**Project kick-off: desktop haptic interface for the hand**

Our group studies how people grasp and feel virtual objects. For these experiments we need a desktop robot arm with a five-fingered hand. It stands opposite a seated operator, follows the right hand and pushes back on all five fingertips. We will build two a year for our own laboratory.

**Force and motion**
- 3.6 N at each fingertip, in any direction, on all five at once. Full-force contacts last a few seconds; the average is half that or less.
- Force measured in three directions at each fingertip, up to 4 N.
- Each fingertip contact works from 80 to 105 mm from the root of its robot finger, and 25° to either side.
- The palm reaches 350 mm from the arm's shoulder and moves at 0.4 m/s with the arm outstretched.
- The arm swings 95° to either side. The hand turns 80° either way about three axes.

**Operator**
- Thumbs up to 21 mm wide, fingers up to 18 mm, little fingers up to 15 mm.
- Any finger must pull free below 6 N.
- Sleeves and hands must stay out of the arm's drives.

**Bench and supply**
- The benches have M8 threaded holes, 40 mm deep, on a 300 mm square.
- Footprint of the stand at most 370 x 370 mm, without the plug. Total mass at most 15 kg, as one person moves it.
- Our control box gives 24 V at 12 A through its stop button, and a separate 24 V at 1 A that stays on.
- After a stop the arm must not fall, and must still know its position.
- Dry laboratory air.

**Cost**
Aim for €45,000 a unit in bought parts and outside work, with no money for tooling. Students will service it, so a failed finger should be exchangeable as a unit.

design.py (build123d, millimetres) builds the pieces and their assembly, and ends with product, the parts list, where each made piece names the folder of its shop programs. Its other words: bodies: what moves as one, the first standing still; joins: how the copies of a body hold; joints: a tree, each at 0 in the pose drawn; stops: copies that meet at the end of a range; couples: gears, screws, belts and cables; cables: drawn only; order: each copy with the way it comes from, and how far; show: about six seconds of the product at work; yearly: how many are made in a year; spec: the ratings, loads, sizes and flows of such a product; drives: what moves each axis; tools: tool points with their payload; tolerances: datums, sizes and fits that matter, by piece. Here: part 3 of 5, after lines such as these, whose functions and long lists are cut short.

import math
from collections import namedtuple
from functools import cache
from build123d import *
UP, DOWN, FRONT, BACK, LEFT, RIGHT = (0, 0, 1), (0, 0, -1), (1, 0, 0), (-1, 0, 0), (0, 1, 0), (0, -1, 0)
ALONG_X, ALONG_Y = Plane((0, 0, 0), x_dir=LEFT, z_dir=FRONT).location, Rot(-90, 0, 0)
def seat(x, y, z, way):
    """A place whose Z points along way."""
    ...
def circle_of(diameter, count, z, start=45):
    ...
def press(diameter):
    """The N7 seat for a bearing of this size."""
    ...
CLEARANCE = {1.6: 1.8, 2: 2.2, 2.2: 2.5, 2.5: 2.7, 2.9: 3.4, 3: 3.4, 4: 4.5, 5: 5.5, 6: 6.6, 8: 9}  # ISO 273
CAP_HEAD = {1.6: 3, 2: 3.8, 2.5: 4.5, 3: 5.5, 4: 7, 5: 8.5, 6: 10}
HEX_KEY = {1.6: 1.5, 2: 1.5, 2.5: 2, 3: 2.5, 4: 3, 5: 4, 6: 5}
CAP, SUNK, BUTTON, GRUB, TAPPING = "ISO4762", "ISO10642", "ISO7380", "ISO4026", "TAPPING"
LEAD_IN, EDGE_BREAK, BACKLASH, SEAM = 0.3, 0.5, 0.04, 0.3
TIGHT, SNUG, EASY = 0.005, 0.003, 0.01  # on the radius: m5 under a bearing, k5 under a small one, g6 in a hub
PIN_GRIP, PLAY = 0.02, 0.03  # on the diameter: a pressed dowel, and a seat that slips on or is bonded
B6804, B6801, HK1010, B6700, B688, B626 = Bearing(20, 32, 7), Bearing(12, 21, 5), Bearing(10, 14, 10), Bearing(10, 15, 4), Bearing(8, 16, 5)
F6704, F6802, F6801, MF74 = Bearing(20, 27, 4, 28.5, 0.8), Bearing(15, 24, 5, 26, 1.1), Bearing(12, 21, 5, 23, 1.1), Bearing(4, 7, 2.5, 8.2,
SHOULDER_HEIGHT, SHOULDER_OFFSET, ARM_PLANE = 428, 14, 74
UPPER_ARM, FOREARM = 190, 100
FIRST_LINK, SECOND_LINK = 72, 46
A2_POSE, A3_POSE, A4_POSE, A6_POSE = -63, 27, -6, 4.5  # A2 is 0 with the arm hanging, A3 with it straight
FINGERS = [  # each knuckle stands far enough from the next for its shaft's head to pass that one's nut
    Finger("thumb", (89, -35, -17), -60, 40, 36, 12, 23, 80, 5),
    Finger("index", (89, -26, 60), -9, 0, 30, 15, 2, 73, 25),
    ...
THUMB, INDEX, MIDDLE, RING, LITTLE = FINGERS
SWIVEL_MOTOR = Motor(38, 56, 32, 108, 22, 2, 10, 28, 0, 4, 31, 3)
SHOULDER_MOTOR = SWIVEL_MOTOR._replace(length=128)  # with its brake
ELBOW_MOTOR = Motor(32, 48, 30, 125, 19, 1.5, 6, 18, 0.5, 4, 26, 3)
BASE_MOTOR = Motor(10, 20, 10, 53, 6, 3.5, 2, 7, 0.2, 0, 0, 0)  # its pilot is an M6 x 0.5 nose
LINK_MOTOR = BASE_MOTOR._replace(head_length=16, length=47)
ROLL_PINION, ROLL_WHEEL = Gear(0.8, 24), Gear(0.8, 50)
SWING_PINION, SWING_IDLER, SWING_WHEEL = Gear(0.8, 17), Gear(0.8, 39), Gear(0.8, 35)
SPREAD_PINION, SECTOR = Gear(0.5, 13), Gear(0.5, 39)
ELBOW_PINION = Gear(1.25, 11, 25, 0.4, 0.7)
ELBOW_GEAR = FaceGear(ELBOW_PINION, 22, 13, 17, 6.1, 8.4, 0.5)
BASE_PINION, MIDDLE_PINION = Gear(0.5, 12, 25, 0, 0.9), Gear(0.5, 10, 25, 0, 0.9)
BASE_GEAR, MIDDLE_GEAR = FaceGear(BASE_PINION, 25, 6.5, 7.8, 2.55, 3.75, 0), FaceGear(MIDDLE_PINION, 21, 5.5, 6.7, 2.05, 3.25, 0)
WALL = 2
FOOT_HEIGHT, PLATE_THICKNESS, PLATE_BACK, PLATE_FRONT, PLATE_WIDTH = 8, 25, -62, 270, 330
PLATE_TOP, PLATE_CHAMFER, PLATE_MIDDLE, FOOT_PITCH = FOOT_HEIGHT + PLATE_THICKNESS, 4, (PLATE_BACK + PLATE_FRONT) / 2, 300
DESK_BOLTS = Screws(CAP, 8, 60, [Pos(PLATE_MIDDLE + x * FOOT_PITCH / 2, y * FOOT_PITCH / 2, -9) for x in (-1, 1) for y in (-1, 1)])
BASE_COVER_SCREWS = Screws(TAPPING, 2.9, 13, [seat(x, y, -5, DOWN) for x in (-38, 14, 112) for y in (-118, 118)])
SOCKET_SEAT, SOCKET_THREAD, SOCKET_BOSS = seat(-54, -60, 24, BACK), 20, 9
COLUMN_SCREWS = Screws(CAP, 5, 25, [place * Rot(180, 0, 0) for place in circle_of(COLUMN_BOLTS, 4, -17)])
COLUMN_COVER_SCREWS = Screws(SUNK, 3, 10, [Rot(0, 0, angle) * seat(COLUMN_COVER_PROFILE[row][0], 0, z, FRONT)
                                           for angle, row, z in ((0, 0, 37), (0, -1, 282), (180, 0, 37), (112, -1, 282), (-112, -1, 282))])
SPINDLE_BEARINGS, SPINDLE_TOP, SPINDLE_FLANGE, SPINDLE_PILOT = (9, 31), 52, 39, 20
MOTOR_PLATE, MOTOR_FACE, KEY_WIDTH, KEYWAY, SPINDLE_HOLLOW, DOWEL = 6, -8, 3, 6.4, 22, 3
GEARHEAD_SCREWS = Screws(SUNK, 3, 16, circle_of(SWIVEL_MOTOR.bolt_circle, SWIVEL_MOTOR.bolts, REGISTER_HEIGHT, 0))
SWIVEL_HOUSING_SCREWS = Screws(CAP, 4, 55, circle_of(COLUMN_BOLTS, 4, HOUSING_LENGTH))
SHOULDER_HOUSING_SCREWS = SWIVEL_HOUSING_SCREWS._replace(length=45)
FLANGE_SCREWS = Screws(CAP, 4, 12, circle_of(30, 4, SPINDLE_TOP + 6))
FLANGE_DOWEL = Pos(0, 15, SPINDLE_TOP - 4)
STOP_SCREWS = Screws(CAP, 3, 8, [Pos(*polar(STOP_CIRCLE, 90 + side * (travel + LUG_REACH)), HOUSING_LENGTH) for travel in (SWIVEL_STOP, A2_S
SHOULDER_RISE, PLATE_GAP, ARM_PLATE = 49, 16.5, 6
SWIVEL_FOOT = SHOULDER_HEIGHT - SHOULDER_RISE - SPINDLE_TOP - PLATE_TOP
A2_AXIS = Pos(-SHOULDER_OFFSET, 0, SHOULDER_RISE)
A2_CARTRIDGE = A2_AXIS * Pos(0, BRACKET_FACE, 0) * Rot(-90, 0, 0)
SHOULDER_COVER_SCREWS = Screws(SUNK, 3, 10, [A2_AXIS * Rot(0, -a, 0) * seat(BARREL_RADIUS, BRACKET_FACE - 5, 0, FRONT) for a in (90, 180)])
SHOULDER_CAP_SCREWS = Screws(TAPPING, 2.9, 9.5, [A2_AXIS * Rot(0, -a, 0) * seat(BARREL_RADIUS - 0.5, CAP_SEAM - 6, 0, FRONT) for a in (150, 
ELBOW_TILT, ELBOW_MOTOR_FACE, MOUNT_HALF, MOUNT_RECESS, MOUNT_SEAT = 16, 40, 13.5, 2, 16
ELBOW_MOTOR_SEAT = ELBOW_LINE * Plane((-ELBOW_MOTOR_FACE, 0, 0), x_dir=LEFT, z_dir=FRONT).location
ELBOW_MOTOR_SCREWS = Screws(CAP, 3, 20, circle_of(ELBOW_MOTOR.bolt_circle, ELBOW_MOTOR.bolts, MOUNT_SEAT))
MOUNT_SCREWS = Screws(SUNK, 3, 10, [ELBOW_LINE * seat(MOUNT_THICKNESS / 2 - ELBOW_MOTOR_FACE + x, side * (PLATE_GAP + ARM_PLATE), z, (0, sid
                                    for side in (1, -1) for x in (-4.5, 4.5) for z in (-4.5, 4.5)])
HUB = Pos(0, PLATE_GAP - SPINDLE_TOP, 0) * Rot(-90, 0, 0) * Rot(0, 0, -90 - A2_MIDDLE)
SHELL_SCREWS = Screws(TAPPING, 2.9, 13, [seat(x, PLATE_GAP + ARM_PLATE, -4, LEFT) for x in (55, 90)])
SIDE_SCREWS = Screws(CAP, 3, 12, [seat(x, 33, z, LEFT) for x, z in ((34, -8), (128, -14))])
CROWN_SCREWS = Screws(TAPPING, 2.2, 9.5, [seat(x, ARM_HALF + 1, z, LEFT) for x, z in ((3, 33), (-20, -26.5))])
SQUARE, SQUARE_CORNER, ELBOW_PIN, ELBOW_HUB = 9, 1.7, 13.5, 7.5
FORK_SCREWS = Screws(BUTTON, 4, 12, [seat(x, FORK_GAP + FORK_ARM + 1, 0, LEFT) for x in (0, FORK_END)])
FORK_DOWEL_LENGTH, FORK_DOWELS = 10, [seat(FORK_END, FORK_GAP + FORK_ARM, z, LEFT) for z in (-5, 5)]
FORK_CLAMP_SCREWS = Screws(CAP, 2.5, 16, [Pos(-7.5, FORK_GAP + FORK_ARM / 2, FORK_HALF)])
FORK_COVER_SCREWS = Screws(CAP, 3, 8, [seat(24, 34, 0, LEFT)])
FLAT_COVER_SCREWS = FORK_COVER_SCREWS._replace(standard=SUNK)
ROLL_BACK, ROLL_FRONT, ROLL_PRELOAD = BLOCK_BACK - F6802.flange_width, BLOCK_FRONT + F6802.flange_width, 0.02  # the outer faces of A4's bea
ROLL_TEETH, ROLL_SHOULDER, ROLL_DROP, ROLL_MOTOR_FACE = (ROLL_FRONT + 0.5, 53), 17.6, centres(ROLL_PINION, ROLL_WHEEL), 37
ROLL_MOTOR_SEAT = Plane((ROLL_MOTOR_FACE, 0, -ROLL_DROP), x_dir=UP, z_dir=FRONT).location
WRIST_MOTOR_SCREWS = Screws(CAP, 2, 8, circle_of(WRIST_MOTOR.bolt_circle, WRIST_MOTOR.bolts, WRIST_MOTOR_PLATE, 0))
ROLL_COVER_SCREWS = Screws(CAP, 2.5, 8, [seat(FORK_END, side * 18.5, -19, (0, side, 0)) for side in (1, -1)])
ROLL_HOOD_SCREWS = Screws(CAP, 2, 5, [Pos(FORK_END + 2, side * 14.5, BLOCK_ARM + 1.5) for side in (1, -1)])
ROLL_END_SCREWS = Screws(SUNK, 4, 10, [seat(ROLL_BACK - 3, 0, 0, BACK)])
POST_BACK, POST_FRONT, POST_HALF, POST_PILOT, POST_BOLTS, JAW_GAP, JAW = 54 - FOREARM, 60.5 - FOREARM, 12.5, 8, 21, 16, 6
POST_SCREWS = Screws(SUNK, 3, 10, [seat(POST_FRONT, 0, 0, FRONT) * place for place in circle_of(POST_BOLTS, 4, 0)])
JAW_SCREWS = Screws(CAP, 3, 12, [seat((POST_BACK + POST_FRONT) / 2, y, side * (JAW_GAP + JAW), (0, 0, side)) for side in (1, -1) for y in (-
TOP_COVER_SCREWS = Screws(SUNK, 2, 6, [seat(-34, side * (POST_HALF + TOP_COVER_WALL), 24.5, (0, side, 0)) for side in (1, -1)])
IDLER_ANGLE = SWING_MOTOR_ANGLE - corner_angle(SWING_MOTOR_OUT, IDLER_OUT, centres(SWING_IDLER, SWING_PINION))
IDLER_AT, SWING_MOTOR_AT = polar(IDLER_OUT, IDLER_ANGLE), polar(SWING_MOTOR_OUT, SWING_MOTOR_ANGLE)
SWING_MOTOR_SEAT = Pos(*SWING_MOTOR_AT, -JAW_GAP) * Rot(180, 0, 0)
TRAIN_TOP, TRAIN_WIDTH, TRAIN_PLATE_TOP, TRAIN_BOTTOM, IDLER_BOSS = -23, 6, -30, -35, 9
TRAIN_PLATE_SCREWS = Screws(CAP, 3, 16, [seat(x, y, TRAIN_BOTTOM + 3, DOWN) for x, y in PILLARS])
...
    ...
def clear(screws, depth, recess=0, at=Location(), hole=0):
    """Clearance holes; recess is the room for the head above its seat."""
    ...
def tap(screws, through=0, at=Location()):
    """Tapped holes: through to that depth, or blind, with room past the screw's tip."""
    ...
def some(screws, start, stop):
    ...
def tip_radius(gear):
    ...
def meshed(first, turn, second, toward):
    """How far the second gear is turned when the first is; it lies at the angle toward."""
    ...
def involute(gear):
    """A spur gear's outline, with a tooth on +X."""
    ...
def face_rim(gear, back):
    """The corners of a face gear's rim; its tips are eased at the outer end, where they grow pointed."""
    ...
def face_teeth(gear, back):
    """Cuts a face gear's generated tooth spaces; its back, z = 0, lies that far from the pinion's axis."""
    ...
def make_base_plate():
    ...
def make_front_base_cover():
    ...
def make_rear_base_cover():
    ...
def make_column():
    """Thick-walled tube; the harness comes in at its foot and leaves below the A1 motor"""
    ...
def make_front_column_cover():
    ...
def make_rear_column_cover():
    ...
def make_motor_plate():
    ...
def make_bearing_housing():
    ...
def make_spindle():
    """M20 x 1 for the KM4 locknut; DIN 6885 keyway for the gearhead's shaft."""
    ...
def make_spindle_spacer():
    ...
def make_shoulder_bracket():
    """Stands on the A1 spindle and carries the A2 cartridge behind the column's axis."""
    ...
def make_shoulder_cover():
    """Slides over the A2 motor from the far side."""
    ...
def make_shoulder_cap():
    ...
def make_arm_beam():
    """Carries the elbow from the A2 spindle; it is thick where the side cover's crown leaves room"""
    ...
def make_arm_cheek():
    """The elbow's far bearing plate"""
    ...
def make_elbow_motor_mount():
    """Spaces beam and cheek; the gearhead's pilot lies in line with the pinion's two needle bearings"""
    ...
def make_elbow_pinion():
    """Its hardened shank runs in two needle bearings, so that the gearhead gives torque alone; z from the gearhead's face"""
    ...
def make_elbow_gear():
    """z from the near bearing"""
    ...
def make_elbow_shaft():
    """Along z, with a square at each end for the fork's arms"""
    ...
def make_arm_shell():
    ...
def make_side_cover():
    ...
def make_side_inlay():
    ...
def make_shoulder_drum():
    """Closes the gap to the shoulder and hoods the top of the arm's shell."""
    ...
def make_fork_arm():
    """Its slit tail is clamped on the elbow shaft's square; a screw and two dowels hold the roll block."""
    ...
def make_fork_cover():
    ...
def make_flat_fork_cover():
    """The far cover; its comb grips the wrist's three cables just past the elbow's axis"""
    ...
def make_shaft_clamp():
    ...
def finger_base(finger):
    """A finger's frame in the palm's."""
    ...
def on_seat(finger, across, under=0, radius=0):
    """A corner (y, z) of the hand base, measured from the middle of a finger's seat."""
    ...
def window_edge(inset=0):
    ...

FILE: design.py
def make_hand_base():
    """A floor for the boards, a stepped shelf for the four fingers, and a slanted wall for the thumb."""
    def at_wall(y, under, radius):
        return on_seat(LITTLE, (y - on_seat(LITTLE, 0, under)[0]) / math.cos(math.radians(LITTLE.fan)), under, radius)

    mill, side, (low, high) = 3.2, HAND_SIDE - 3.5, THUMB_WALL
    shelf_top = [at_wall(HAND_SIDE, 0, 2), on_seat(LITTLE, -11.8, 0, mill), on_seat(RING, 6.2), on_seat(RING, -11.2, 0, mill), on_seat(MIDDLE, 6.2),
                 on_seat(MIDDLE, -9.7), on_seat(INDEX, -8.5)]
    shelf_under = [on_seat(INDEX, -8.5, SHELF), on_seat(MIDDLE, -9.35, SHELF, mill), on_seat(MIDDLE, 4.2, SHELF, mill), on_seat(RING, -9.6, SHELF),
                   on_seat(RING, 4.2, SHELF, mill), on_seat(LITTLE, -10.4, SHELF), at_wall(side, SHELF, mill)]
    with BuildPart() as base:
        along_x(outline((HAND_SIDE, HAND_BOTTOM), *shelf_top, on_seat(INDEX, -8.5, SHELF), (-39.5, FOOT_HALF, 2), (-39.5, -FOOT_HALF, 2),
                        on_seat(THUMB, 8, 0, 6), on_seat(THUMB, low), (on_seat(THUMB, low)[0], HAND_BOTTOM, 3)), FLOOR_BACK, FLOOR_FRONT)
        along_x(outline((HAND_SIDE, HAND_BOTTOM), *shelf_top, *shelf_under, (side, HAND_BOTTOM)), FLOOR_FRONT, SHELF_FRONT)
        along_x(outline(on_seat(THUMB, high), on_seat(THUMB, low), on_seat(THUMB, low, SHELF), on_seat(THUMB, high, SHELF)), FLOOR_FRONT, SHELF_FRONT)
        along_x(window_edge(), FLOOR_BACK, FLOOR_FRONT, Mode.SUBTRACT)
        along_z(oblong(-10, 10, -5.7, 5.7, mill), FLOOR_BACK - FLOOR_FRONT, 0, Mode.SUBTRACT, HAND_SOCKET_FOOT)
        tap(JACK_POSTS, through=JACK_POSTS.length, at=HAND_SOCKET_FOOT)
        along_y(oblong(*SIDE_OPENING, mill), side, HAND_SIDE, Mode.SUBTRACT)
        for finger in FINGERS:
            holes(BLOCK_SCREWS.seats, (CLEARANCE[BLOCK_SCREWS.size], 1), (CLEARANCE[BLOCK_SCREWS.size], -SHELF - 1), at=finger_base(finger))
            holes(BLOCK_DOWELS, (BLOCK_DOWEL + PLAY, -0.5), (BLOCK_DOWEL + PLAY, SHELF + 0.5), at=finger_base(finger))
        tap(HAND_SCREWS, through=FOOT_THICKNESS + 3)
        tap(BACK_SCREWS, through=6)
        drill([STACK_SEAT * Pos(x, y) for x, y in CARD_HOLES], 2.5, FLOOR_FRONT - FLOOR_BACK)
    return base.part


def make_face_plate():
    with BuildPart() as plate:
        along_x(outline((-11, HAND_BOTTOM, 2), (HAND_SIDE - 2, HAND_BOTTOM, 2), (HAND_SIDE - 2, 18, 2), (20, 18, 5), (-22, 28, 3), (-18, -10, 5), (-11, -18, 5)),
                FACE_PLATE_BACK, FACE_PLATE_BACK + FACE_PLATE)
        clear(FACE_PLATE_SCREWS, FACE_PLATE)
        tap(PALM_SCREWS, through=6)
    return plate.part


def board(size, places, thickness):
    with BuildPart() as card:
        with BuildSketch():
            RectangleRounded(*size, 2)
            with Locations(*places):
                Circle(CLEARANCE[2.5] / 2, mode=Mode.SUBTRACT)
        extrude(amount=thickness)
    return card.part


def make_interface_board():
    return board(CARD_SIZE, CARD_HOLES, BOARD)


def make_finger_driver_board():
    return board(CARD_SIZE, CARD_HOLES, BOARD)


def make_sensor_board():
    return board(CARD_SIZE, CARD_HOLES, BOARD)


def make_arm_driver_board():
    return board(DRIVER_SIZE, DRIVER_HOLES, DRIVER_BOARD)


@cache
def back_dome(inset):
    with BuildPart() as dome:
        along_x(outline(*DOME_SECTION, inset=inset), 0, SHELL_SEAM)
        along_x(oblong(-100, 100, -100, 100), -50, SHELL_BACK + inset, Mode.SUBTRACT, PALM)
        fillet([edge for edge in dome.faces().sort_by(Axis.X)[0].edges() if edge.center().Z > 0], DOME_ROUND - inset)
    return dome.part


@cache
def back_hull(inset):
    """Behind the fingers it steps in to a dome."""
    with BuildPart() as hull:
        along_x(outline(*SHELL_SECTION, inset=inset), 0, SHELL_SEAM)
        along_y(outline(*SHELL_PROFILE, inset=inset), -100, 100, Mode.INTERSECT, PALM)
        back = hull.faces().filter_by(lambda face: face.normal_at().X < -0.5)
        fillet(back.edges().filter_by_position(Axis.Z, SHELL_BOTTOM - 1, SHELL_BOTTOM + 3), BACK_ROUND - inset)  # and so all round
        add(Solid.make_box(DOME_FRONT + inset, 200, 100, Plane((0, -100, DOME_LEDGE - inset))) - back_dome(inset), mode=Mode.SUBTRACT)
        along_z(outline(*FAR_BACK, inset=-inset), FAR_BACK_FLOOR - inset, 100, Mode.SUBTRACT)
    return hull.part


@cache
def back_body(inset):
    """The hull with the panel's bulge and the blister over the thumb's motors."""
    with BuildPart() as body:
        along_x(belt(*PANEL_OUTLINE, inset=inset + 0.4), BUMP_BACK + inset, SHELL_SEAM)
        fillet(body.faces().sort_by(Axis.X)[0].edges(), BUMP_ROUND - inset)
        add(back_hull(inset))
        rows = [(max(x, BLISTER_ROWS[0][0] + inset), *rest) for x, *rest in BLISTER_ROWS]
        loft([PALM * (Plane.YZ.offset(x) * belt((y0, z0, r), (y1, z1, r), inset=inset)) for x, y0, z0, y1, z1, r in rows], ruled=True)
    return body.part

def make_back_shell():
    with BuildPart() as shell:
        add(back_body(0))
        add(back_body(WALL - 0.2), mode=Mode.SUBTRACT)
        along_x(oblong(*WRIST_WINDOW, 8), 0, FLOOR_BACK, Mode.SUBTRACT)  # right through the raked heel
        for place in BACK_SCREWS.seats:
            add(back_body(0.5) & Solid.make_cylinder(4, 30, Plane(PALM * place * Pos(0, 0, -3))))
        clear(BACK_SCREWS, 3, recess=30, at=PALM, hole=BACK_SCREW_HOLE)
        along_x(oblong(*WRIST_WINDOW, 8), 0, WINDOW_DEPTH, Mode.SUBTRACT)  # and through the bosses that stand in it
        along_x(oblong(*BOSS_SLOT), 0, WINDOW_DEPTH, Mode.SUBTRACT)
        along_x(outline((-80, -36), (-40, -36), (-40, 14), (-80, 24)), BUMP_BACK, SHELL_SEAM, Mode.SUBTRACT)  # the thumb's sweep
        along_x(oblong(-80, -45, -27, -2, 3), BUMP_BACK - 13, BUMP_BACK, Mode.SUBTRACT)  # its clip at full lean
        along_z(outline((ROOF_EDGE, -70), (90, -70), (90, 50), (73.5, 50), (73.5, 32, 2), (ROOF_EDGE, 24, 10)), 55, 90, Mode.SUBTRACT)
        for finger in FINGERS[1:]:
            along_x(belt((0, 4, 6), (0, -MOTOR_DROP - 5, 6)), -80, -45, Mode.SUBTRACT, PALM * finger_base(finger))
        along_x(disc(BASE_MOTOR.can + 2), -60, -45, Mode.SUBTRACT, PALM * finger_base(THUMB))  # room for the thumb's second motor to turn
    return shell.part


def make_side_window():
    """Lies on the dome's side, and follows it round its top and back."""
    with BuildPart() as window:
        add(back_dome(-PANE))
        along_y(outline((35, DOME_LEDGE + 1.5, 2), (DOME_FRONT - 1, DOME_LEDGE + 1.5, 2), (DOME_FRONT - 1, 58, 3), (35, 58, 8)), 30, 50, Mode.INTERSECT)
        add(back_dome(0), mode=Mode.SUBTRACT)
    return window.part


def make_palm_shell():
    """Scalloped under the fingers' pivots, and notched for the little finger and the thumb."""
    top = ((-60, 53), (-54, 51.5), (-41, 43, 12), (-30, 50, 1), (-17, 43, 12), (-7, 49, 1), (7, 43, 8), (10, 22, 12), (36, 22, 12), (38, 31.5, 2), (50, 31.5), (50, 80), (-60, 80))
    with BuildPart() as shell:
        along_x(outline(*PALM_SECTION), SHELL_SEAM + SEAM, PALM_FACE)
        fillet(shell.faces().sort_by(Axis.X)[-1].edges().filter_by(lambda edge: edge.center().Y < -40 and edge.center().Z < -17 or edge.center().Z < -55 or edge.center().Y > 43), 1.8)
        along_x(belt(*PANEL_OUTLINE, inset=0.4), SHELL_SEAM + SEAM, PALM_FACE)
        along_y(outline((PALM_FACE - 1, 14.5), (PALM_FACE + 1.5, 18), (PALM_FACE + 1.5, 60), (PALM_FACE - 1, 60)), -50, SHELL_SIDE - 2)
        along_x(outline(*PALM_SECTION, inset=WALL), SHELL_SEAM, PALM_FACE - WALL, Mode.SUBTRACT)
        along_x(belt(*PANEL_OUTLINE, inset=WALL + 0.4), SHELL_SEAM, PALM_FACE - WALL, Mode.SUBTRACT)
        along_x(outline(*top), SHELL_SEAM, PANEL_FACE, Mode.SUBTRACT)
        along_x(outline((-80, -36), (-27, -36, 4), (-27, 1, 4), (-80, 1)), SHELL_SEAM, PANEL_FACE, Mode.SUBTRACT)
        for place in PALM_SCREWS.seats:
            add(Solid.make_cylinder(4, 12, Plane(PALM * place * Pos(0, 0, -3))) & Solid.make_box(20, 200, 200, Plane((PALM_FACE - 21, -100, -100))))
        clear(PALM_SCREWS, 3, recess=12, at=PALM)
        for y in GRIP_NOTCHES:
            along_z(oblong(PALM_FACE - 6, PALM_FACE + 2, y - 3, y + 3, 1), SHELL_BOTTOM, SHELL_BOTTOM + 0.8, Mode.SUBTRACT)
    return shell.part


def make_palm_panel():
    with BuildPart() as panel:
        along_x(belt(*PANEL_OUTLINE), PALM_FACE, PANEL_FACE)
        fillet(panel.faces().sort_by(Axis.X)[-1].edges(), 3)
        along_x(belt(*PANEL_OUTLINE, inset=6), PALM_FACE, PANEL_FACE - WALL, Mode.SUBTRACT)
    return panel.part


# ================================================================ Finger

def make_motor_block():
    with BuildPart() as block:
        along_x(outline((-BLOCK_HALF, BLOCK_SOLE), (BLOCK_HALF, BLOCK_SOLE), (BLOCK_HALF, BLOCK_TOP - 4), (BLOCK_HALF - 4, BLOCK_TOP), (4 - BLOCK_HALF, BLOCK_TOP), (-BLOCK_HALF, BLOCK_TOP - 4)),
                BLOCK_TAIL, BLOCK_NOSE)
        along_y(oblong(BLOCK_TAIL + BLOCK_END, BLOCK_NOSE - BLOCK_END, BLOCK_SOLE + 3.7, BLOCK_TOP - 1.7, 1.6), -BLOCK_HALF, BLOCK_HALF, Mode.SUBTRACT)
        bore([seat(BLOCK_NOSE, 0, 0, FRONT), seat(BLOCK_TAIL, 0, 0, BACK)], SLEEVE_BUSH.outside, (BLOCK_NOSE - BLOCK_TAIL) / 2)
        drill([seat(BLOCK_NOSE, 0, -MOTOR_DROP, FRONT)], FLANGE_BOSS, BLOCK_END + 1)
        drill([seat(BLOCK_TAIL, 0, -MOTOR_DROP, BACK)], BASE_MOTOR.head + 0.2, BLOCK_NOSE - BLOCK_END - BLOCK_TAIL)
        tap(MOTOR_FLANGE_SCREWS, through=FLANGE + BLOCK_END + 2)
        tap(BLOCK_SCREWS, through=SHELF + 4)
        drill(BLOCK_DOWELS, BLOCK_DOWEL - PIN_GRIP, 4)
    return block.part


def make_motor_flange():
    """Takes the first motor's M6 x 0.5 nose, and stops the yoke's pin between two horns; z from the block's face."""
    slot = STOP_PIN + 0.3
    sweep = SPREAD_STOP - math.degrees((slot - STOP_PIN) / 2 / STOP_RADIUS)
    with BuildPart() as flange:
        along_z(belt((6, 0, 2), (7, 8.5, 1), (-7, 8.5, 1), (-6, 0, 2), (0, 0, 4.6)), 0, FLANGE)
        with BuildSketch() as way_round:
            with Locations((0, MOTOR_DROP)):
                Circle(YOKE_COLLAR + 0.2)
            SlotArc(Edge.make_circle(STOP_RADIUS, Plane((0, MOTOR_DROP, 0)), 270 - sweep, 270 + sweep), slot)
        extrude(way_round.sketch, FLANGE, mode=Mode.SUBTRACT)
        about_z((0, -BLOCK_END), (FLANGE_BOSS / 2 - LEAD_IN, -BLOCK_END), (FLANGE_BOSS / 2 - 0.02, LEAD_IN - BLOCK_END), (FLANGE_BOSS / 2 - 0.02, 0), (0, 0))
        drill([Pos(0, 0, FLANGE)], BASE_MOTOR.pilot, FLANGE + BLOCK_END)
        clear(MOTOR_FLANGE_SCREWS._replace(seats=[Pos(x, 0, FLANGE) for x in (-6, 6)]), FLANGE)
    return flange.part


def ear_seats(z):
    """Each bearing is pressed in until its flange lies flush."""
    step, seat_size = -MF74.flange_width, press(MF74.outside)
    holes([seat(0, side * EAR_HALF, z, (0, side, 0)) for side in (1, -1)],
          (MF74.flange + 0.2, 0), (MF74.flange + 0.2, step), (seat_size + 2 * LEAD_IN, step), (seat_size, step - LEAD_IN), (seat_size, EAR_GAP - EAR_HALF))


def make_yoke(teeth=True):
    """Sector, fork and the sleeve that turns in the block and holds the second motor; DIN 471 groove."""
    sleeve, front = SLEEVE_JOURNAL / 2, SECTOR_BACK + PINION_WIDTH
    with BuildPart() as yoke:
        along_z(involute(SECTOR) if teeth else disc(2 * tip_radius(SECTOR)), SECTOR_BACK, front, at=ALONG_X * Rot(0, 0, -90))
        along_x(oblong(-EAR_HALF, EAR_HALF, -12, YOKE_TOP), SECTOR_BACK, front, Mode.INTERSECT)
        along_y(outline((front, -5.4), (5, -5.4, 1), (5, YOKE_TOP, 4), (front, YOKE_TOP)), -EAR_HALF, EAR_HALF)
        along_z(oblong(YOKE_BACK, 10, -EAR_GAP, EAR_GAP), -6, 6, Mode.SUBTRACT)
        about_z((0, BUSH_TAIL - 2.2), (sleeve - LEAD_IN, BUSH_TAIL - 2.2), (sleeve, BUSH_TAIL - 2.2 + LEAD_IN), (sleeve, BUSH_TAIL - 1.15), (5.75, BUSH_TAIL - 1.15), (5.75, BUSH_TAIL - 0.05),
                (sleeve, BUSH_TAIL - 0.05), (sleeve, BLOCK_NOSE + 0.05), (YOKE_COLLAR, BLOCK_NOSE + 0.05), (YOKE_COLLAR, SECTOR_BACK), (0, SECTOR_BACK), at=ALONG_X)
        along_x(disc(BASE_MOTOR.head + 0.1), BUSH_TAIL - 3, BASE_MOTOR_FACE, Mode.SUBTRACT)
        along_x(disc(BASE_MOTOR.pilot), BASE_MOTOR_FACE, YOKE_BACK, Mode.SUBTRACT)
        ear_seats(0)
        drill([STOP_PIN_SEAT * Pos(0, 0, 4)], STOP_PIN, 4)
    return yoke.part


def finger_pinion(gear):
    """Keyed to the shaft's flat and bonded; its hub reaches back to the motor's nose."""
    with BuildPart() as pinion:
        along_z(disc(3.7), -PINION_HUB, 0)
        along_z(involute(gear), 0, PINION_WIDTH)
        along_z(d_bore(BASE_MOTOR.shaft, BASE_MOTOR.flat), -PINION_HUB, PINION_WIDTH, Mode.SUBTRACT)
    return pinion.part


def make_spread_pinion():
    return finger_pinion(SPREAD_PINION)


def make_base_pinion():
    return finger_pinion(BASE_PINION)


def make_middle_pinion():
    return finger_pinion(MIDDLE_PINION)


def finger_gear(gear, teeth):
    """Its hub is clamped between the two inner rings and keyed to the cross shaft's flat; z from the near ring."""
    floor, length, ring = HUB_HALF - gear.root, 2 * HUB_HALF, COLLAR / 2
    with BuildPart() as wheel:
        about_z((0, 0), (ring, 0), (ring, 0.1), (gear.outer, 0.1), *face_rim(gear, HUB_HALF), (gear.inner, floor), (3, floor), (3, length - 0.6), (ring, length), (0, length))
        along_z(d_bore(MF74.bore, SHAFT_FLAT), 0, length, Mode.SUBTRACT)
        if teeth:
            face_teeth(gear, HUB_HALF)
    return wheel.part


def make_base_gear(teeth=True):
    return finger_gear(BASE_GEAR, teeth)


def make_middle_gear(teeth=True):
    return finger_gear(MIDDLE_GEAR, teeth)


def shaft_square(inset=0):
    half = SHAFT_SQUARE / 2
    return outline(*[(x * half, y * half, SQUARE_ROUND) for x, y in ((1, 1), (-1, 1), (-1, -1), (1, -1))], inset=inset)


def make_cross_shaft():
    """Along z. A flat takes the face gear's torque, and a square under the slotted head gives it to the link's near leg."""
    radius, thread, end, top = MF74.bore / 2 - TIGHT, SHAFT_THREAD / 2, FAR_LEG - HEAD_HEIGHT, NEAR_LEG + HEAD_HEIGHT
    with BuildPart() as shaft:
        about_z((0, end), (thread - LEAD_IN, end), (thread, end + LEAD_IN), (thread, -EAR_HALF - 0.5), (thread - 0.35, -EAR_HALF - 0.5), (thread - 0.35, 0.6 - EAR_HALF),
                (radius - LEAD_IN, 0.6 - EAR_HALF), (radius, 0.6 + LEAD_IN - EAR_HALF), (radius, EAR_HALF), (COLLAR / 2, EAR_HALF), (COLLAR / 2, NEAR_LEG),
                (SHAFT_HEAD / 2, NEAR_LEG), (SHAFT_HEAD / 2, top - 0.5), (SHAFT_HEAD / 2 - 0.6, top), (0, top))
        along_z(shaft_square(PLAY / 2), LEG_GAP, NEAR_LEG)
        along_z(oblong(radius - SHAFT_FLAT, 3, -3, 3), end, HUB_HALF, Mode.SUBTRACT)
        along_z(oblong(-HEAD_SLOT / 2, HEAD_SLOT / 2, -4, 4), top - 0.7, top, Mode.SUBTRACT)
    return shaft.part


def make_shaft_nut():
    """Its sleeve reaches through the far leg and clamps the inner rings and the face gear; z from the leg's outer face."""
    sleeve, end = COLLAR / 2 - PLAY / 2, FAR_LEG + EAR_HALF
    with BuildPart() as nut:
        about_z((0, end), (sleeve - LEAD_IN, end), (sleeve, end + LEAD_IN), (sleeve, 0), (0, 0))
        with BuildSketch():
            RegularPolygon(NUT_FLATS / 2, 6, major_radius=False)
        extrude(amount=HEAD_HEIGHT)
        drill([Pos(0, 0, HEAD_HEIGHT)], SHAFT_THREAD, HEAD_HEIGHT - end)
    return nut.part


def legs(side_view, sole):
    """The fork that straddles a joint's ears, with a square for the cross shaft and a hole for its nut."""
    along_y(outline((-LEG_HALF, -LEG_HALF, 2.5), (LEG_HALF, -LEG_HALF, 2.5), *side_view), FAR_LEG, NEAR_LEG)
    along_x(outline((-LEG_GAP, -10), (LEG_GAP, -10), (LEG_GAP, sole, 1.6), (-LEG_GAP, sole, 1.6)), -10, 10, Mode.SUBTRACT)
    along_y(shaft_square(), LEG_GAP, NEAR_LEG, Mode.SUBTRACT)
    drill([seat(0, FAR_LEG, 0, RIGHT)], COLLAR, -FAR_LEG - LEG_GAP)


def at_stop(angle, x, z):
    """Where a point of the link before lies in a link that stands at this angle."""
    point = (Rot(0, -angle, 0) * Pos(x, 0, z)).position
    return point.X, point.Z


def make_first_link():
    """Fork, tube for the third motor, and the ears of the middle joint."""
    head = [(HEAD_HALF, TUBE_END), (HEAD_HALF, FIRST_LINK + 2.5), (2.5, FIRST_LINK + HEAD_TOP)]
    with BuildPart() as link:
        legs([(LEG_HALF, 4.5, 4), (TUBE / 2, 10), (TUBE / 2, TUBE_START), (-LEG_HALF, TUBE_START)], LEG_SOLE)
        along_z(disc(FORK_ROUND), -LEG_HALF, TUBE_START, Mode.INTERSECT)
        along_z(disc(TUBE), TUBE_START, TUBE_END)
        along_y(outline(*head, *[(-x, z) for x, z in head[::-1]]), -EAR_HALF, EAR_HALF)
        along_x(oblong(-EAR_GAP, EAR_GAP, HEAD_FLOOR, FIRST_LINK + 10), -10, 10, Mode.SUBTRACT)
        along_y(outline((-10, 3), (-5, 3), (*at_stop(BASE_STOP, -4.6, YOKE_TOP), 1.4), at_stop(BASE_STOP, -13, YOKE_TOP)),
                -12, 12, Mode.SUBTRACT)  # lands on the yoke when the finger leans back
        along_y(outline((-10, TUBE_START - 0.5), (-LEG_HALF, TUBE_START - 0.5), (-LEG_HALF, TUBE_START), (-10, 23)), -12, 12, Mode.SUBTRACT)  # clears the block
        along_z(disc(LINK_MOTOR.head + 0.1), 0, LINK_MOTOR_FACE, Mode.SUBTRACT)
        holes([Pos()], (RING_NUT + 0.6, HEAD_FLOOR), (RING_NUT + 0.6, RING_NUT_SEAT), (LINK_MOTOR.pilot + PLAY, RING_NUT_SEAT), (LINK_MOTOR.pilot + PLAY, LINK_MOTOR_FACE))
        ear_seats(FIRST_LINK)
        tap(CLIP_SCREWS, through=4.5)
        tap(MOTOR_LOCK_SCREWS, through=3)
    return link.part


def make_ring_nut():
    """M6 x 0.5. It draws the third motor home by its nose, and takes a forked driver between the link's ears"""
    with BuildPart() as nut:
        along_z(disc(RING_NUT), 0, RING_NUT_HEIGHT)
        drill([Pos(0, 0, RING_NUT_HEIGHT)], LINK_MOTOR.pilot, RING_NUT_HEIGHT)
        along_z(oblong(-RING_NUT, RING_NUT, -HEAD_SLOT / 2, HEAD_SLOT / 2), RING_NUT_HEIGHT - RING_NUT_SLOT, RING_NUT_HEIGHT, Mode.SUBTRACT)
    return nut.part


def make_second_link():
    """Origin on the middle joint; when it curls, the bevel under its front edge lands on the first link's tube."""
    heel, toe = [(x, (TUBE / 2 - x * math.cos(math.radians(MIDDLE_STOP))) / math.sin(math.radians(MIDDLE_STOP))) for x in (LEG_HALF, TUBE / 2)]
    with BuildPart() as link:
        legs([(LEG_HALF, SENSOR_FOOT), (-LEG_HALF, SENSOR_FOOT)], BRACKET_SOLE)
        along_y(outline((-TUBE / 2, BRACKET_SOLE), (LEG_HALF, BRACKET_SOLE), heel, toe, (TUBE / 2, SENSOR_FOOT), (-TUBE / 2, SENSOR_FOOT)), -EAR_HALF, EAR_HALF)
        bore([Pos(0, 0, SENSOR_FOOT)], SENSOR_SPIGOT, SENSOR_FOOT - BRACKET_SOLE + 2)
        clear(SENSOR_SCREWS, 6, recess=NEAR_LEG - 8.7)
    return link.part


def make_lead_clip():
    """Holds the third motor's lead to the back of the first link."""
    with BuildPart() as clip:
        along_z(belt((0.5, 6.5, 2), (-3.5, 6.5, 2), (-8.3, 0, 2.4), (-3.5, -6.5, 2), (0.5, -6.5, 2)), CLIP_HEIGHT - 3, CLIP_HEIGHT + 3)
        along_z(belt((0, 0, TUBE / 2), (10, 0, TUBE / 2)), 0, 50, Mode.SUBTRACT)
        along_z(belt((-5, 0, 1.3), (-8.2, 0, 1.3)), 0, 50, Mode.SUBTRACT)
        clear(CLIP_SCREWS, 2, recess=0.5)
    return clip.part


def tip_fittings(ball):
    """The socket for the sensor, its four screws, and the magnet's recess under the ball."""
    mouth = ball * Pos(0, 0, TIP_LIP - BALL / 2)
    bore([seat(0, 0, 0, DOWN)], SENSOR_SPIGOT, SPIGOT_LENGTH + 0.2)
    clear(TIP_SCREWS, 2, recess=2)
    drill([mouth], MAGNET + 0.05, TIP_LIP + MAGNET_HEIGHT)


def make_straight_tip():
    with BuildPart() as tip:
        about_z((0, 0), (TUBE / 2, 0), (TUBE / 2, 5), (TIP_MOUTH / 2, SECOND_LINK - CAP_FOOT), (0, SECOND_LINK - CAP_FOOT))
        tip_fittings(STRAIGHT_BALL)
    return tip.part


def make_angled_tip():
    """For thumb and little finger."""
    mouth, boss = TIP_LIP - BALL / 2, TIP_MOUTH / 2
    with BuildPart() as tip:
        along_y(oblong(-5.7, 5.7, 0, 20), -boss, boss)
        along_z(oblong(-20, 20, -20, 20), mouth - TIP_BOSS, mouth + 20, Mode.SUBTRACT, ANGLED_BALL)
        along_z(disc(TUBE), 0, TIP_BASE)
        along_z(disc(TIP_MOUTH - 0.2), mouth - TIP_BOSS, mouth, at=ANGLED_BALL)
        tip_fittings(ANGLED_BALL)
    return tip.part


def thimble(bore_size):
    """A holder's axis, from the centre of its ball."""
    return Pos(0, 0, 0.6 * bore_size + 4.2) * Rot(0, -90 - HOLDER_RAKE, 0)


def holder(bore_size):
    """A slotted thimble with a flared mouth, and a hollowed stem for the ball under its nose; origin at the ball's centre."""
    axis = thimble(bore_size)

    def profile(wall):
        radius, nose = bore_size / 2 + wall, 0.42 * bore_size + wall
        return (0, nose), (radius, nose, nose), (radius, STRAP_END), (radius + HOLDER_FLARE, -HOLDER_LENGTH), (0, -HOLDER_LENGTH)

    with BuildPart() as part:
        about_z(*profile(HOLDER_WALL), at=axis)
        along_z(disc(4.3), 2, 6.5)
        about_z(*profile(0), mode=Mode.SUBTRACT, at=axis)
        for turn in (45, 135):
            along_x(belt((0, -1.5, 1.3), (0, -HOLDER_LENGTH - 2, 1.3)), -20, 20, Mode.SUBTRACT, axis * Rot(0, 0, turn))
        Sphere(BALL / 2, mode=Mode.SUBTRACT)
    return part.part


def make_thumb_holder():
    return holder(THUMB_BORE)


def make_finger_holder():
    return holder(FINGER_BORE)


def make_little_holder():
    return holder(LITTLE_BORE)


# ================================================================ Bought parts

@cache
def screw(standard, size, length):
    key = HEX_KEY.get(size, 2)
    with BuildPart() as part:
        head = {CAP: lambda: [(CAP_HEAD[size] / 2, 0), (CAP_HEAD[size] / 2, 0.9 * size), (CAP_HEAD[size] / 2 - 0.1 * size, size), (0, size)],
                SUNK: lambda: [(1.12 * size, 0), (0, 0)],
                BUTTON: lambda: [(0.95 * size, 0), (0.95 * size, 0.1 * size), (0.5 * size, 0.55 * size), (0, 0.55 * size)],
                TAPPING: lambda: [(0.95 * size, 0), (0.95 * size, 0.48 * size), (0.63 * size, 0.83 * size), (0, 0.83 * size)],
                GRUB: lambda: [(0, 0)]}[standard]()
        about_z((0, -length), (0.38 * size, -length), (size / 2, 0.12 * size - length), (size / 2, -0.62 * size if standard == SUNK else 0), *head)
        top = head[-1][1]
        with BuildSketch(Plane.XY.offset(top)):
            RegularPolygon({CAP: key / 2, GRUB: size / 4}.get(standard, 0.4 * key), 6, major_radius=False)
        extrude(amount=-0.4 * size, mode=Mode.SUBTRACT)
    return part.part


@cache
def tube(inside, outside, length):
    with BuildPart() as part:
        Cylinder(outside / 2, length, align=(Align.CENTER, Align.CENTER, Align.MIN))
        if inside:
            Hole(inside / 2)
    return part.part


def make_inner_ring(bearing):
    return tube(bearing.bore, bearing.bore + 0.32 * (bearing.outside - bearing.bore), bearing.width)


@cache
def make_outer_ring(bearing):
    """A flange is at the top."""
    with BuildPart() as ring:
        along_z(disc(bearing.outside), 0, bearing.width)
        if bearing.flange:
            along_z(disc(bearing.flange), bearing.width - bearing.flange_width, bearing.width)
        drill([Pos(0, 0, bearing.width)], bearing.bore + 0.32 * (bearing.outside - bearing.bore) + 0.3, bearing.width)
    return ring.part


def motor_taps(motor, start=0):
    return circle_of(motor.bolt_circle, motor.bolts, 0, start)


@cache
def make_motor_case(motor, start=0):
    """Gearhead, motor, brake and encoder behind z = 0."""
    head, can, encoder = motor.head / 2, motor.can / 2 - 0.1, 0.17 * motor.length - motor.length
    tail = motor.encoder / 2 or can - 0.1
    with BuildPart() as case:
        about_z((0, -motor.length), (tail - 0.5, -motor.length), (tail, 0.5 - motor.length), (tail, encoder), (can, encoder), (can, -motor.head_length), (head, -motor.head_length),
                (head, 0), (motor.pilot / 2, 0), (motor.pilot / 2, motor.pilot_height), (0, motor.pilot_height))
        drill([Pos(0, 0, motor.pilot_height)], motor.shaft + 0.1, motor.pilot_height + 2 * motor.shaft)
        if motor.bolts:
            drill(motor_taps(motor, start), motor.bolt_size, 2.6 * motor.bolt_size)
    return case.part


@cache
def make_motor_output(motor):
    """With a flat; the largest has a DIN 6885 key."""
    radius = motor.shaft / 2
    with BuildPart() as shaft:
        about_z((0, 0.1 - 2 * motor.shaft), (radius, 0.1 - 2 * motor.shaft), (radius, motor.shaft_length - 0.15), (radius - 0.15, motor.shaft_length), (0, motor.shaft_length))
        if motor.flat:
            along_z(oblong(radius - motor.flat, 5, -5, 5), motor.pilot_height + 0.1, motor.shaft_length, Mode.SUBTRACT)
        else:
            along_x(belt((0, 13.5, KEY_WIDTH / 2), (0, motor.shaft_length - 3, KEY_WIDTH / 2)), 3, radius + 1.2)
    return shaft.part


@cache
def make_force_sensor():
    """Three axes, 5 N; origin on the middle joint."""
    with BuildPart() as sensor:
        along_z(disc(SENSOR_SPIGOT), SENSOR_FOOT - SPIGOT_LENGTH, CAP_FOOT + SPIGOT_LENGTH)
        along_z(disc(TUBE), SENSOR_FOOT, CAP_FOOT)
        along_z((disc(TUBE + 1) - disc(TUBE - 2 * SEAM)).face(), SENSOR_FOOT + 2, SENSOR_FOOT + 3, Mode.SUBTRACT)  # the seam between foot and case
        tap(SENSOR_SCREWS, through=8)
        tap(TIP_SCREWS, through=4, at=Pos(0, 0, CAP_FOOT))
    return sensor.part


@cache
def hexagon(across, height, thread, stud=0):
    """A nut, or with a stud a spacer."""
    with BuildPart() as part:
        with BuildSketch():
            RegularPolygon(across / 2, 6, major_radius=False)
        extrude(amount=height)
        drill([Pos(0, 0, height)], thread, min(height - 1, 2 * thread) if stud else height)
        if stud:
            along_z(disc(thread), -stud, 0)
    return part.part


def make_locknut():
    with BuildPart() as nut:
        about_z((10, 0), (16, 0), (16, 4.3), (11.8, 5.5), (11.8, 6), (10, 6))
        with PolarLocations(16, 4):
            Box(4, 4, 12, mode=Mode.SUBTRACT)
    return nut.part


def make_circlip():
    with BuildPart() as clip:
        along_z(disc(14.2, 0, -0.3), 0, 1)
        along_z(disc(11.5), 0, 1, Mode.SUBTRACT)
        along_z(oblong(-0.8, 0.8, 0, 10), 0, 1, Mode.SUBTRACT)
    return clip.part


def make_foot():
    hole = CLEARANCE[DESK_BOLTS.size] / 2
    with BuildPart() as foot:
        about_z((hole, 0), (12.5, 0), (12, -FOOT_HEIGHT, 1.5), (hole, -FOOT_HEIGHT))
    return foot.part


def make_thermal_pad():
    """Leads the arm driver board's heat into the base plate; the board squeezes it to the spacers' height."""
    with BuildPart() as pad:
        with BuildSketch():
            Rectangle(*THERMAL_PAD[:2])
        extrude(amount=THERMAL_PAD[2])
    return pad.part


def make_socket():
    with BuildPart() as socket:
        about_z((0, -16), (SOCKET_THREAD / 2, -16), (SOCKET_THREAD / 2, 0), (13, 0), (13, 2), (11, 2), (11, 11), (9, 11), (9, 3), (0, 3))
        along_z(oblong(-1, 1, 7.5, 9.5), 3, 11)  # its key
    return socket.part


def make_hand_socket():
    """Its D-shaped shell keys the hand cable's plug."""
    with BuildPart() as socket:
        along_z(oblong(-9.6, 9.6, -5.3, 5.3, 3), -4.3, 0)
        along_z(oblong(-15.4, 15.4, -6.25, 6.25, 1), 0, 1)
        along_z(outline((-8.6, 3.95, 2.5), (-7.2, -3.95, 2.5), (7.2, -3.95, 2.5), (8.6, 3.95, 2.5)), 1, 7)
        for row in (-1, 0, 1):
            for k in range(5):
                along_z(disc(1.1, 2.3 * (k - 2.25 + 0.5 * abs(row)), 2 * row), -SOLDER_CUPS, 0)
        drill(JACK_POSTS.seats, 3.1, 1)
    return socket.part


def make_grommet():
    with BuildPart() as grommet:
        along_x(window_edge(inset=-GROMMET), FLOOR_BACK - GROMMET, FLOOR_FRONT + GROMMET)
        along_x(window_edge(inset=-GROMMET), FLOOR_BACK, FLOOR_FRONT, Mode.SUBTRACT)
        along_x(window_edge(), FLOOR_BACK, FLOOR_FRONT)
        along_x(window_edge(inset=GROMMET), FLOOR_BACK - GROMMET, FLOOR_FRONT + GROMMET, Mode.SUBTRACT)
    return grommet.part


def make_spring_pin(diameter, length):
    return tube(0.6 * diameter, diameter, length).moved(Pos(0, 0, -length / 2))


def make_home_switch():
    with BuildPart() as switch:
        along_z(oblong(-2, 2, -1.5, 1.5), 0, 1.5)
    return switch.part


@cache
def make_strap(bore_size):
    """It closes through a buckle plate on the back of the finger."""
    radius = bore_size / 2 + HOLDER_WALL
    with BuildPart() as strap:
        along_z(disc(2 * (radius + STRAP)), STRAP_END, STRAP_END + STRAP_WIDTH)
        along_x(oblong(-7, 7, STRAP_END, STRAP_END + STRAP_WIDTH, 1.5), radius - 2, radius + 2.2)
        drill([seat(radius + 2.2, y, STRAP_END + STRAP_WIDTH / 2, FRONT) for y in (-4.5, 4.5)], 1.6, 1)
        along_z(disc(2 * radius), STRAP_END, STRAP_END + STRAP_WIDTH, Mode.SUBTRACT)
    return strap.part


def make_ball():
    with BuildPart() as ball:
        Sphere(BALL / 2)
    return ball.part



STAND = Rot(0, 0, 180) * Pos(0, 0, PLATE_TOP)
SWIVEL = STAND * Pos(0, 0, SWIVEL_FOOT)
SHOULDER = SWIVEL * Pos(0, 0, SPINDLE_TOP)
UPPER = SHOULDER * A2_AXIS * Pos(0, ARM_PLANE, 0) * Rot(0, 90 + A2_POSE, 0)
FORE = UPPER * Pos(UPPER_ARM, 0, 0) * Rot(0, -A3_POSE, 0)
ROLL = FORE * Rot(A4_POSE, 0, 0)
WRIST = ROLL * Pos(FOREARM, 0, 0)
HAND = WRIST * Rot(0, A6_POSE, 0)
SHELLS = HAND * HAND_OFFSET
PALM_FRAME = SHELLS * PALM
OTHER_SIDE = Rot(180, 0, 0)

HOUSINGS, SPINDLES = [SWIVEL, SHOULDER * A2_CARTRIDGE], [SWIVEL, UPPER * HUB]
FORK_SIDES = [FORE, FORE * OTHER_SIDE]
ELBOW_BEARINGS = [side * ALONG_Y * Pos(0, 0, PLATE_GAP) for side in FORK_SIDES]
ROLL_BEARINGS = [FORE * seat(ROLL_BACK + F6802.width, 0, 0, BACK), FORE * seat(ROLL_FRONT - F6802.width, 0, 0, FRONT)]
SWING_BEARINGS = [WRIST * Pos(0, 0, z) for z in (-JAW_GAP - B688.width, JAW_GAP)]
FLEX_BEARINGS = [WRIST * end * Pos(0, 0, F6704.flange_width - F6704.width) for end in CROSS_ENDS]
CLAMPS = [WRIST * SWING_CLAMP, HAND * FLEX_CLAMP]
ELBOW_RATIO, ROLL_RATIO = -ELBOW_GEAR.teeth / ELBOW_PINION.teeth, -ROLL_WHEEL.teeth / ROLL_PINION.teeth
IDLER_RATIO, SWING_RATIO = -SWING_WHEEL.teeth / SWING_IDLER.teeth, -SWING_IDLER.teeth / SWING_PINION.teeth
ELBOW_DRIVE = UPPER * ELBOW_MOTOR_SEAT * Rot(0, 0, (A3_POSE - ELBOW_TILT) * ELBOW_RATIO)
ROLL_DRIVE = FORE * ROLL_MOTOR_SEAT * Rot(0, 0, 180 + 180 / ROLL_PINION.teeth + A4_POSE * ROLL_RATIO)
IDLER_TURN, PINION_ANGLE = meshed(SWING_WHEEL, 0, SWING_IDLER, IDLER_ANGLE), math.degrees(math.atan2(SWING_MOTOR_AT[1] - IDLER_AT[1], SWING_MOTOR_AT[0] - IDLER_AT[0]))
IDLER = WRIST * Pos(*IDLER_AT, TRAIN_TOP) * Rot(0, 0, IDLER_TURN)

SWING_DRIVE = WRIST * SWING_MOTOR_SEAT * Rot(0, 0, -meshed(SWING_IDLER, IDLER_TURN, SWING_PINION, PINION_ANGLE))
ROLL_PINION_BEARING, SWING_PINION_BEARING = ROLL_DRIVE * Pos(0, 0, ROLL_FRONT - F6801.width - ROLL_MOTOR_FACE), SWING_DRIVE * Pos(0, 0, -JAW_GAP - TRAIN_PLATE_TOP)
STACK = PALM_FRAME * STACK_SEAT
CARD_TOPS = [STACK * Pos(0, 0, k * (SPACER + BOARD)) for k in (1, 2, 3)]
DRIVER_TOP, BASE_CARD_TOP = STAND * DRIVER_SEAT * Pos(0, 0, SPACER + DRIVER_BOARD), STAND * BASE_CARD_SEAT * Pos(0, 0, SPACER + BOARD)
HOME_FIXED, HOME_MOVING = [*HOUSINGS, UPPER, FORE, WRIST, WRIST], [*SPINDLES, FORE, ROLL, WRIST, HAND]

BLOCKS = [PALM_FRAME * finger_base(finger) for finger in FINGERS]
YOKES = [block * Rot(finger.spread, 0, 0) for block, finger in zip(BLOCKS, FINGERS)]
FIRST_LINKS = [yoke * Rot(0, finger.base, 0) for yoke, finger in zip(YOKES, FINGERS)]
SECOND_LINKS = [link * Pos(0, 0, FIRST_LINK) * Rot(0, finger.middle, 0) for link, finger in zip(FIRST_LINKS, FINGERS)]
TIPS = [link * Pos(0, 0, CAP_FOOT) for link in SECOND_LINKS]
BALLS = [tip * (ANGLED_BALL if finger in (THUMB, LITTLE) else STRAIGHT_BALL) for tip, finger in zip(TIPS, FINGERS)]
HOLDERS = [ball * Rot(0, finger.lean, 0) for ball, finger in zip(BALLS, FINGERS)]
THIMBLES = [place * thimble(size) for place, size in zip(HOLDERS, HOLDER_BORES)]
SPREAD_MOTORS = [block * Pos(BLOCK_NOSE - BLOCK_END, 0, -MOTOR_DROP) * ALONG_X for block in BLOCKS]
BASE_MOTORS = [yoke * Pos(BASE_MOTOR_FACE, 0, 0) * ALONG_X for yoke in YOKES]
LINK_MOTORS = [link * Pos(0, 0, LINK_MOTOR_FACE) for link in FIRST_LINKS]
SPREAD_RATIO, BASE_RATIO, MIDDLE_RATIO = -SECTOR.teeth / SPREAD_PINION.teeth, BASE_GEAR.teeth / BASE_PINION.teeth, MIDDLE_GEAR.teeth / MIDDLE_PINION.teeth
SPREAD_DRIVES = [motor * Rot(0, 0, SPREAD_RATIO * finger.spread - 90) for motor, finger in zip(SPREAD_MOTORS, FINGERS)]
BASE_DRIVES = [motor * Rot(0, 0, BASE_RATIO * (finger.base + 180 / BASE_GEAR.teeth)) for motor, finger in zip(BASE_MOTORS, FINGERS)]
MIDDLE_DRIVES = [motor * Rot(0, 0, MIDDLE_RATIO * (finger.middle + 90 / MIDDLE_GEAR.teeth)) for motor, finger in zip(LINK_MOTORS, FINGERS)]
KNUCKLES = FIRST_LINKS + SECOND_LINKS
FINGER_BEARINGS = [knuckle * seat(0, side * HUB_HALF, 0, (0, side, 0)) for knuckle in KNUCKLES for side in (1, -1)]
FINGER_NAMES = [finger.name for finger in FINGERS]


def on_fingers(part, frames):
    return [(f"{name} {part}" if part else "hand", frame) for name, frame in zip(FINGER_NAMES, frames)]


# Each set of screws, with the body and the frame of every place where it is used
SCREWED = {
    "Column screw": (COLUMN_SCREWS, [("base", STAND)]),
    "Board screw": (BOARD_SCREWS, [("base", STAND)]),
    "Base cover screw": (BASE_COVER_SCREWS, [("base", STAND)]),
    "Column cover screw": (COLUMN_COVER_SCREWS, [("base", STAND)]),
    "Gearhead screw": (GEARHEAD_SCREWS, list(zip(("base", "shoulder"), HOUSINGS))),
    "Stop screw": (some(STOP_SCREWS, 0, 2), [("base", SWIVEL)]),
    "Shoulder stop screw": (some(STOP_SCREWS, 2, 4), [("shoulder", HOUSINGS[1])]),
    "Swivel housing screw": (SWIVEL_HOUSING_SCREWS, [("base", SWIVEL)]),
    "Shoulder housing screw": (SHOULDER_HOUSING_SCREWS, [("shoulder", HOUSINGS[1])]),
    "Flange screw": (FLANGE_SCREWS, list(zip(("shoulder", "upper arm"), SPINDLES))),
    "Shoulder cover screw": (SHOULDER_COVER_SCREWS, [("shoulder", SHOULDER)]),
    "Shoulder cap screw": (SHOULDER_CAP_SCREWS, [("shoulder", SHOULDER)]),
    "Elbow motor screw": (ELBOW_MOTOR_SCREWS, [("upper arm", UPPER * ELBOW_MOTOR_SEAT)]),
    "Near mount screw": (some(MOUNT_SCREWS, 0, 4), [("upper arm", UPPER)]),
    "Far mount screw": (some(MOUNT_SCREWS, 4, 8), [("upper arm", UPPER)]),
    "Arm shell screw": (SHELL_SCREWS, [("upper arm", UPPER)]),
    "Side cover screw": (SIDE_SCREWS, [("upper arm", UPPER)]),
    "Crown screw": (CROWN_SCREWS, [("upper arm", UPPER)]),
    "Fork screw": (FORK_SCREWS, [("forearm", side) for side in FORK_SIDES]),
    "Fork clamp screw": (FORK_CLAMP_SCREWS, [("forearm", side) for side in FORK_SIDES]),
    "Fork cover screw": (FORK_COVER_SCREWS, [("forearm", FORE)]),
    "Flat cover screw": (FLAT_COVER_SCREWS, [("forearm", FORK_SIDES[1])]),
    "Wrist motor screw": (WRIST_MOTOR_SCREWS, [("forearm", FORE * ROLL_MOTOR_SEAT), ("wrist", WRIST * SWING_MOTOR_SEAT)]),
    "Roll cover screw": (ROLL_COVER_SCREWS, [("forearm", FORE)]),
    "Roll hood screw": (ROLL_HOOD_SCREWS, [("forearm", FORE)]),
    "Roll end screw": (ROLL_END_SCREWS, [("wrist", ROLL)]),
    "Post screw": (POST_SCREWS, [("wrist", WRIST)]),
    "Upper jaw screw": (some(JAW_SCREWS, 0, 2), [("wrist", WRIST)]),
    "Lower jaw screw": (some(JAW_SCREWS, 2, 4), [("wrist", WRIST)]),
    "Train plate screw": (TRAIN_PLATE_SCREWS, [("wrist", WRIST)]),
    "Clamp screw": (CLAMP_SCREWS, list(zip(("cross", "hand"), CLAMPS))),
    "Cross clip screw": (CROSS_CLIP_SCREWS, [("cross", WRIST)]),
    "Top cover screw": (TOP_COVER_SCREWS, [("wrist", WRIST)]),
    "Train cover screw": (TRAIN_COVER_SCREWS, [("wrist", WRIST)]),
    "Train side screw": (TRAIN_SIDE_SCREWS, [("wrist", WRIST)]),
    "Flex motor screw": (FLEX_MOTOR_SCREWS, [("cross", WRIST * FLEX_MOTOR_SEAT)]),
    "Hand screw": (some(HAND_SCREWS, 0, 4), [("hand", PALM_FRAME)]),
    "Hand ear screw": (some(HAND_SCREWS, 4, 6), [("hand", PALM_FRAME)]),
    "Face plate screw": (FACE_PLATE_SCREWS, [("hand", PALM_FRAME)]),
    "Back shell screw": (BACK_SCREWS, [("hand", PALM_FRAME)]),
    "Palm shell screw": (PALM_SCREWS, [("hand", PALM_FRAME)]),
    "Block screw": (BLOCK_SCREWS, on_fingers("", BLOCKS)),
    "Motor flange screw": (MOTOR_FLANGE_SCREWS, on_fingers("", BLOCKS)),
    "Motor lock screw": (MOTOR_LOCK_SCREWS, on_fingers("first link", FIRST_LINKS)),
    "Clip screw": (CLIP_SCREWS, on_fingers("first link", FIRST_LINKS)),
    "Sensor screw": (SENSOR_SCREWS, on_fingers("second link", SECOND_LINKS)),
    "Tip screw": (TIP_SCREWS, on_fingers("second link", TIPS)),
}


def screws_of(name):
    screws, uses = SCREWED[name]
    return [frame * place * screw(*screws[:3]) for body, frame in uses for place in screws.seats]


if __name__ == "__main__":
    housing, spindle, locknut, fork_arm, shaft_clamp, ring_nut = make_bearing_housing(), make_spindle(), make_locknut(), make_fork_arm(), make_shaft_clamp(), make_ring_nut()
    block, flange, yoke, first_link, second_link, clip = make_motor_block(), make_motor_flange(), make_yoke(), make_first_link(), make_second_link(), make_lead_clip()
    spread_pinion, base_pinion, middle_pinion, base_gear, middle_gear = make_spread_pinion(), make_base_pinion(), make_middle_pinion(), make_base_gear(), make_middle_gear()
    cross_shaft, shaft_nut, straight_tip, angled_tip, circlip, ball = make_cross_shaft(), make_shaft_nut(), make_straight_tip(), make_angled_tip(), make_circlip(), make_ball()
    foot, home_switch, interface_board, spacer, finger_holder = make_foot(), make_home_switch(), make_interface_board(), hexagon(5, SPACER, 2.5, STUD), make_finger_holder()
    assembly = Compound(children=[
        STAND * make_base_plate(),  # Base plate
        *[STAND * Pos(place.position.X, place.position.Y, -PLATE_THICKNESS) * foot for place in DESK_BOLTS.seats],  # Foot
        STAND * make_column(),  # Column
        STAND * make_front_base_cover(),  # Front base cover
        STAND * make_rear_base_cover(),  # Rear base cover
        STAND * make_front_column_cover(),  # Front column cover
        STAND * make_rear_column_cover(),  # Rear column cover
        STAND * SOCKET_SEAT * make_socket(),  # Socket
        STAND * SOCKET_SEAT * Pos(0, 0, -SOCKET_BOSS - 3) * hexagon(24, 3, SOCKET_THREAD),  # Socket nut
        *[STAND * post * spacer for post in BOARD_POSTS],  # Spacer
        STAND * THERMAL_PAD_SEAT * make_thermal_pad(),  # Thermal pad
        STAND * DRIVER_SEAT * Pos(0, 0, SPACER) * make_arm_driver_board(),  # Arm driver board
        STAND * BASE_CARD_SEAT * Pos(0, 0, SPACER) * interface_board,  # Interface board-1
        SWIVEL * make_motor_plate(),  # Motor plate
        SWIVEL * Pos(0, 0, MOTOR_FACE) * make_motor_case(SWIVEL_MOTOR),  # A1 motor
        SWIVEL * Pos(0, 0, MOTOR_FACE) * make_motor_output(SWIVEL_MOTOR),  # A1 output
        HOUSINGS[1] * Pos(0, 0, MOTOR_FACE) * make_motor_case(SHOULDER_MOTOR),  # A2 motor
        SPINDLES[1] * Pos(0, 0, MOTOR_FACE) * make_motor_output(SHOULDER_MOTOR),  # A2 output
        *[place * housing for place in HOUSINGS],  # Bearing housing
        *[place * Pos(0, 0, z) * make_outer_ring(B6804) for place in HOUSINGS for z in SPINDLE_BEARINGS],  # Spindle bearing outer
        *[place * Pos(0, 0, z) * make_inner_ring(B6804) for place in SPINDLES for z in SPINDLE_BEARINGS],  # Spindle bearing inner
        *[place * spindle for place in SPINDLES],  # Spindle
        *[place * Pos(0, 0, SPINDLE_BEARINGS[0] + B6804.width) * make_spindle_spacer() for place in SPINDLES],  # Spindle spacer
        *[place * Pos(0, 0, SPINDLE_BEARINGS[0] - 6) * locknut for place in SPINDLES],  # Locknut
        *[place * FLANGE_DOWEL * tube(0, DOWEL, 8) for place in SPINDLES],  # Flange dowel
        SHOULDER * make_shoulder_bracket(),  # Shoulder bracket
        SHOULDER * make_shoulder_cover(),  # Shoulder cover
        SHOULDER * make_shoulder_cap(),  # Shoulder cap
        UPPER * make_arm_beam(),  # Arm beam
        UPPER * make_arm_cheek(),  # Arm cheek
        UPPER * ELBOW_MOTOR_SEAT * make_elbow_motor_mount(),  # Elbow motor mount
        UPPER * ELBOW_MOTOR_SEAT * make_motor_case(ELBOW_MOTOR, 45),  # A3 motor
        ELBOW_DRIVE * make_motor_output(ELBOW_MOTOR),  # A3 output
        ELBOW_DRIVE * make_elbow_pinion(),  # Elbow pinion
        *[UPPER * ELBOW_MOTOR_SEAT * Pos(0, 0, MOUNT_RECESS + k * HK1010.width) * tube(HK1010.bore + 0.02, HK1010.outside, HK1010.width) for k in (0, 1)],  # Needle bearing
        UPPER * make_arm_shell(),  # Arm shell
        UPPER * make_side_cover(),  # Side cover
        UPPER * make_side_inlay(),  # Side inlay
        UPPER * make_shoulder_drum(),  # Shoulder drum
        *[place * make_outer_ring(B6801) for place in ELBOW_BEARINGS],  # Arm bearing outer
        *[place * make_inner_ring(B6801) for place in ELBOW_BEARINGS],  # Arm bearing inner
        FORE * ALONG_Y * make_elbow_shaft(),  # Elbow shaft
        FORE * Pos(0, PLATE_GAP, 0) * Rot(90, 0, 0) * make_elbow_gear(),  # Elbow gear
        FORE * seat(0, ELBOW_PIN, 0, FRONT) * make_spring_pin(3, 18),  # Elbow gear pin
        *[side * fork_arm for side in FORK_SIDES],  # Fork arm
        *[side * place * Pos(0, 0, -1) * tube(4.3, 12, 1) for side in FORK_SIDES for place in FORK_SCREWS.seats],  # Fork washer
        *[side * place * Pos(0, 0, -FORK_DOWEL_LENGTH) * tube(0, DOWEL, FORK_DOWEL_LENGTH) for side in FORK_SIDES for place in FORK_DOWELS],  # Fork dowel
        FORE * make_fork_cover(),  # Fork cover
        FORK_SIDES[1] * make_flat_fork_cover(),  # Flat fork cover
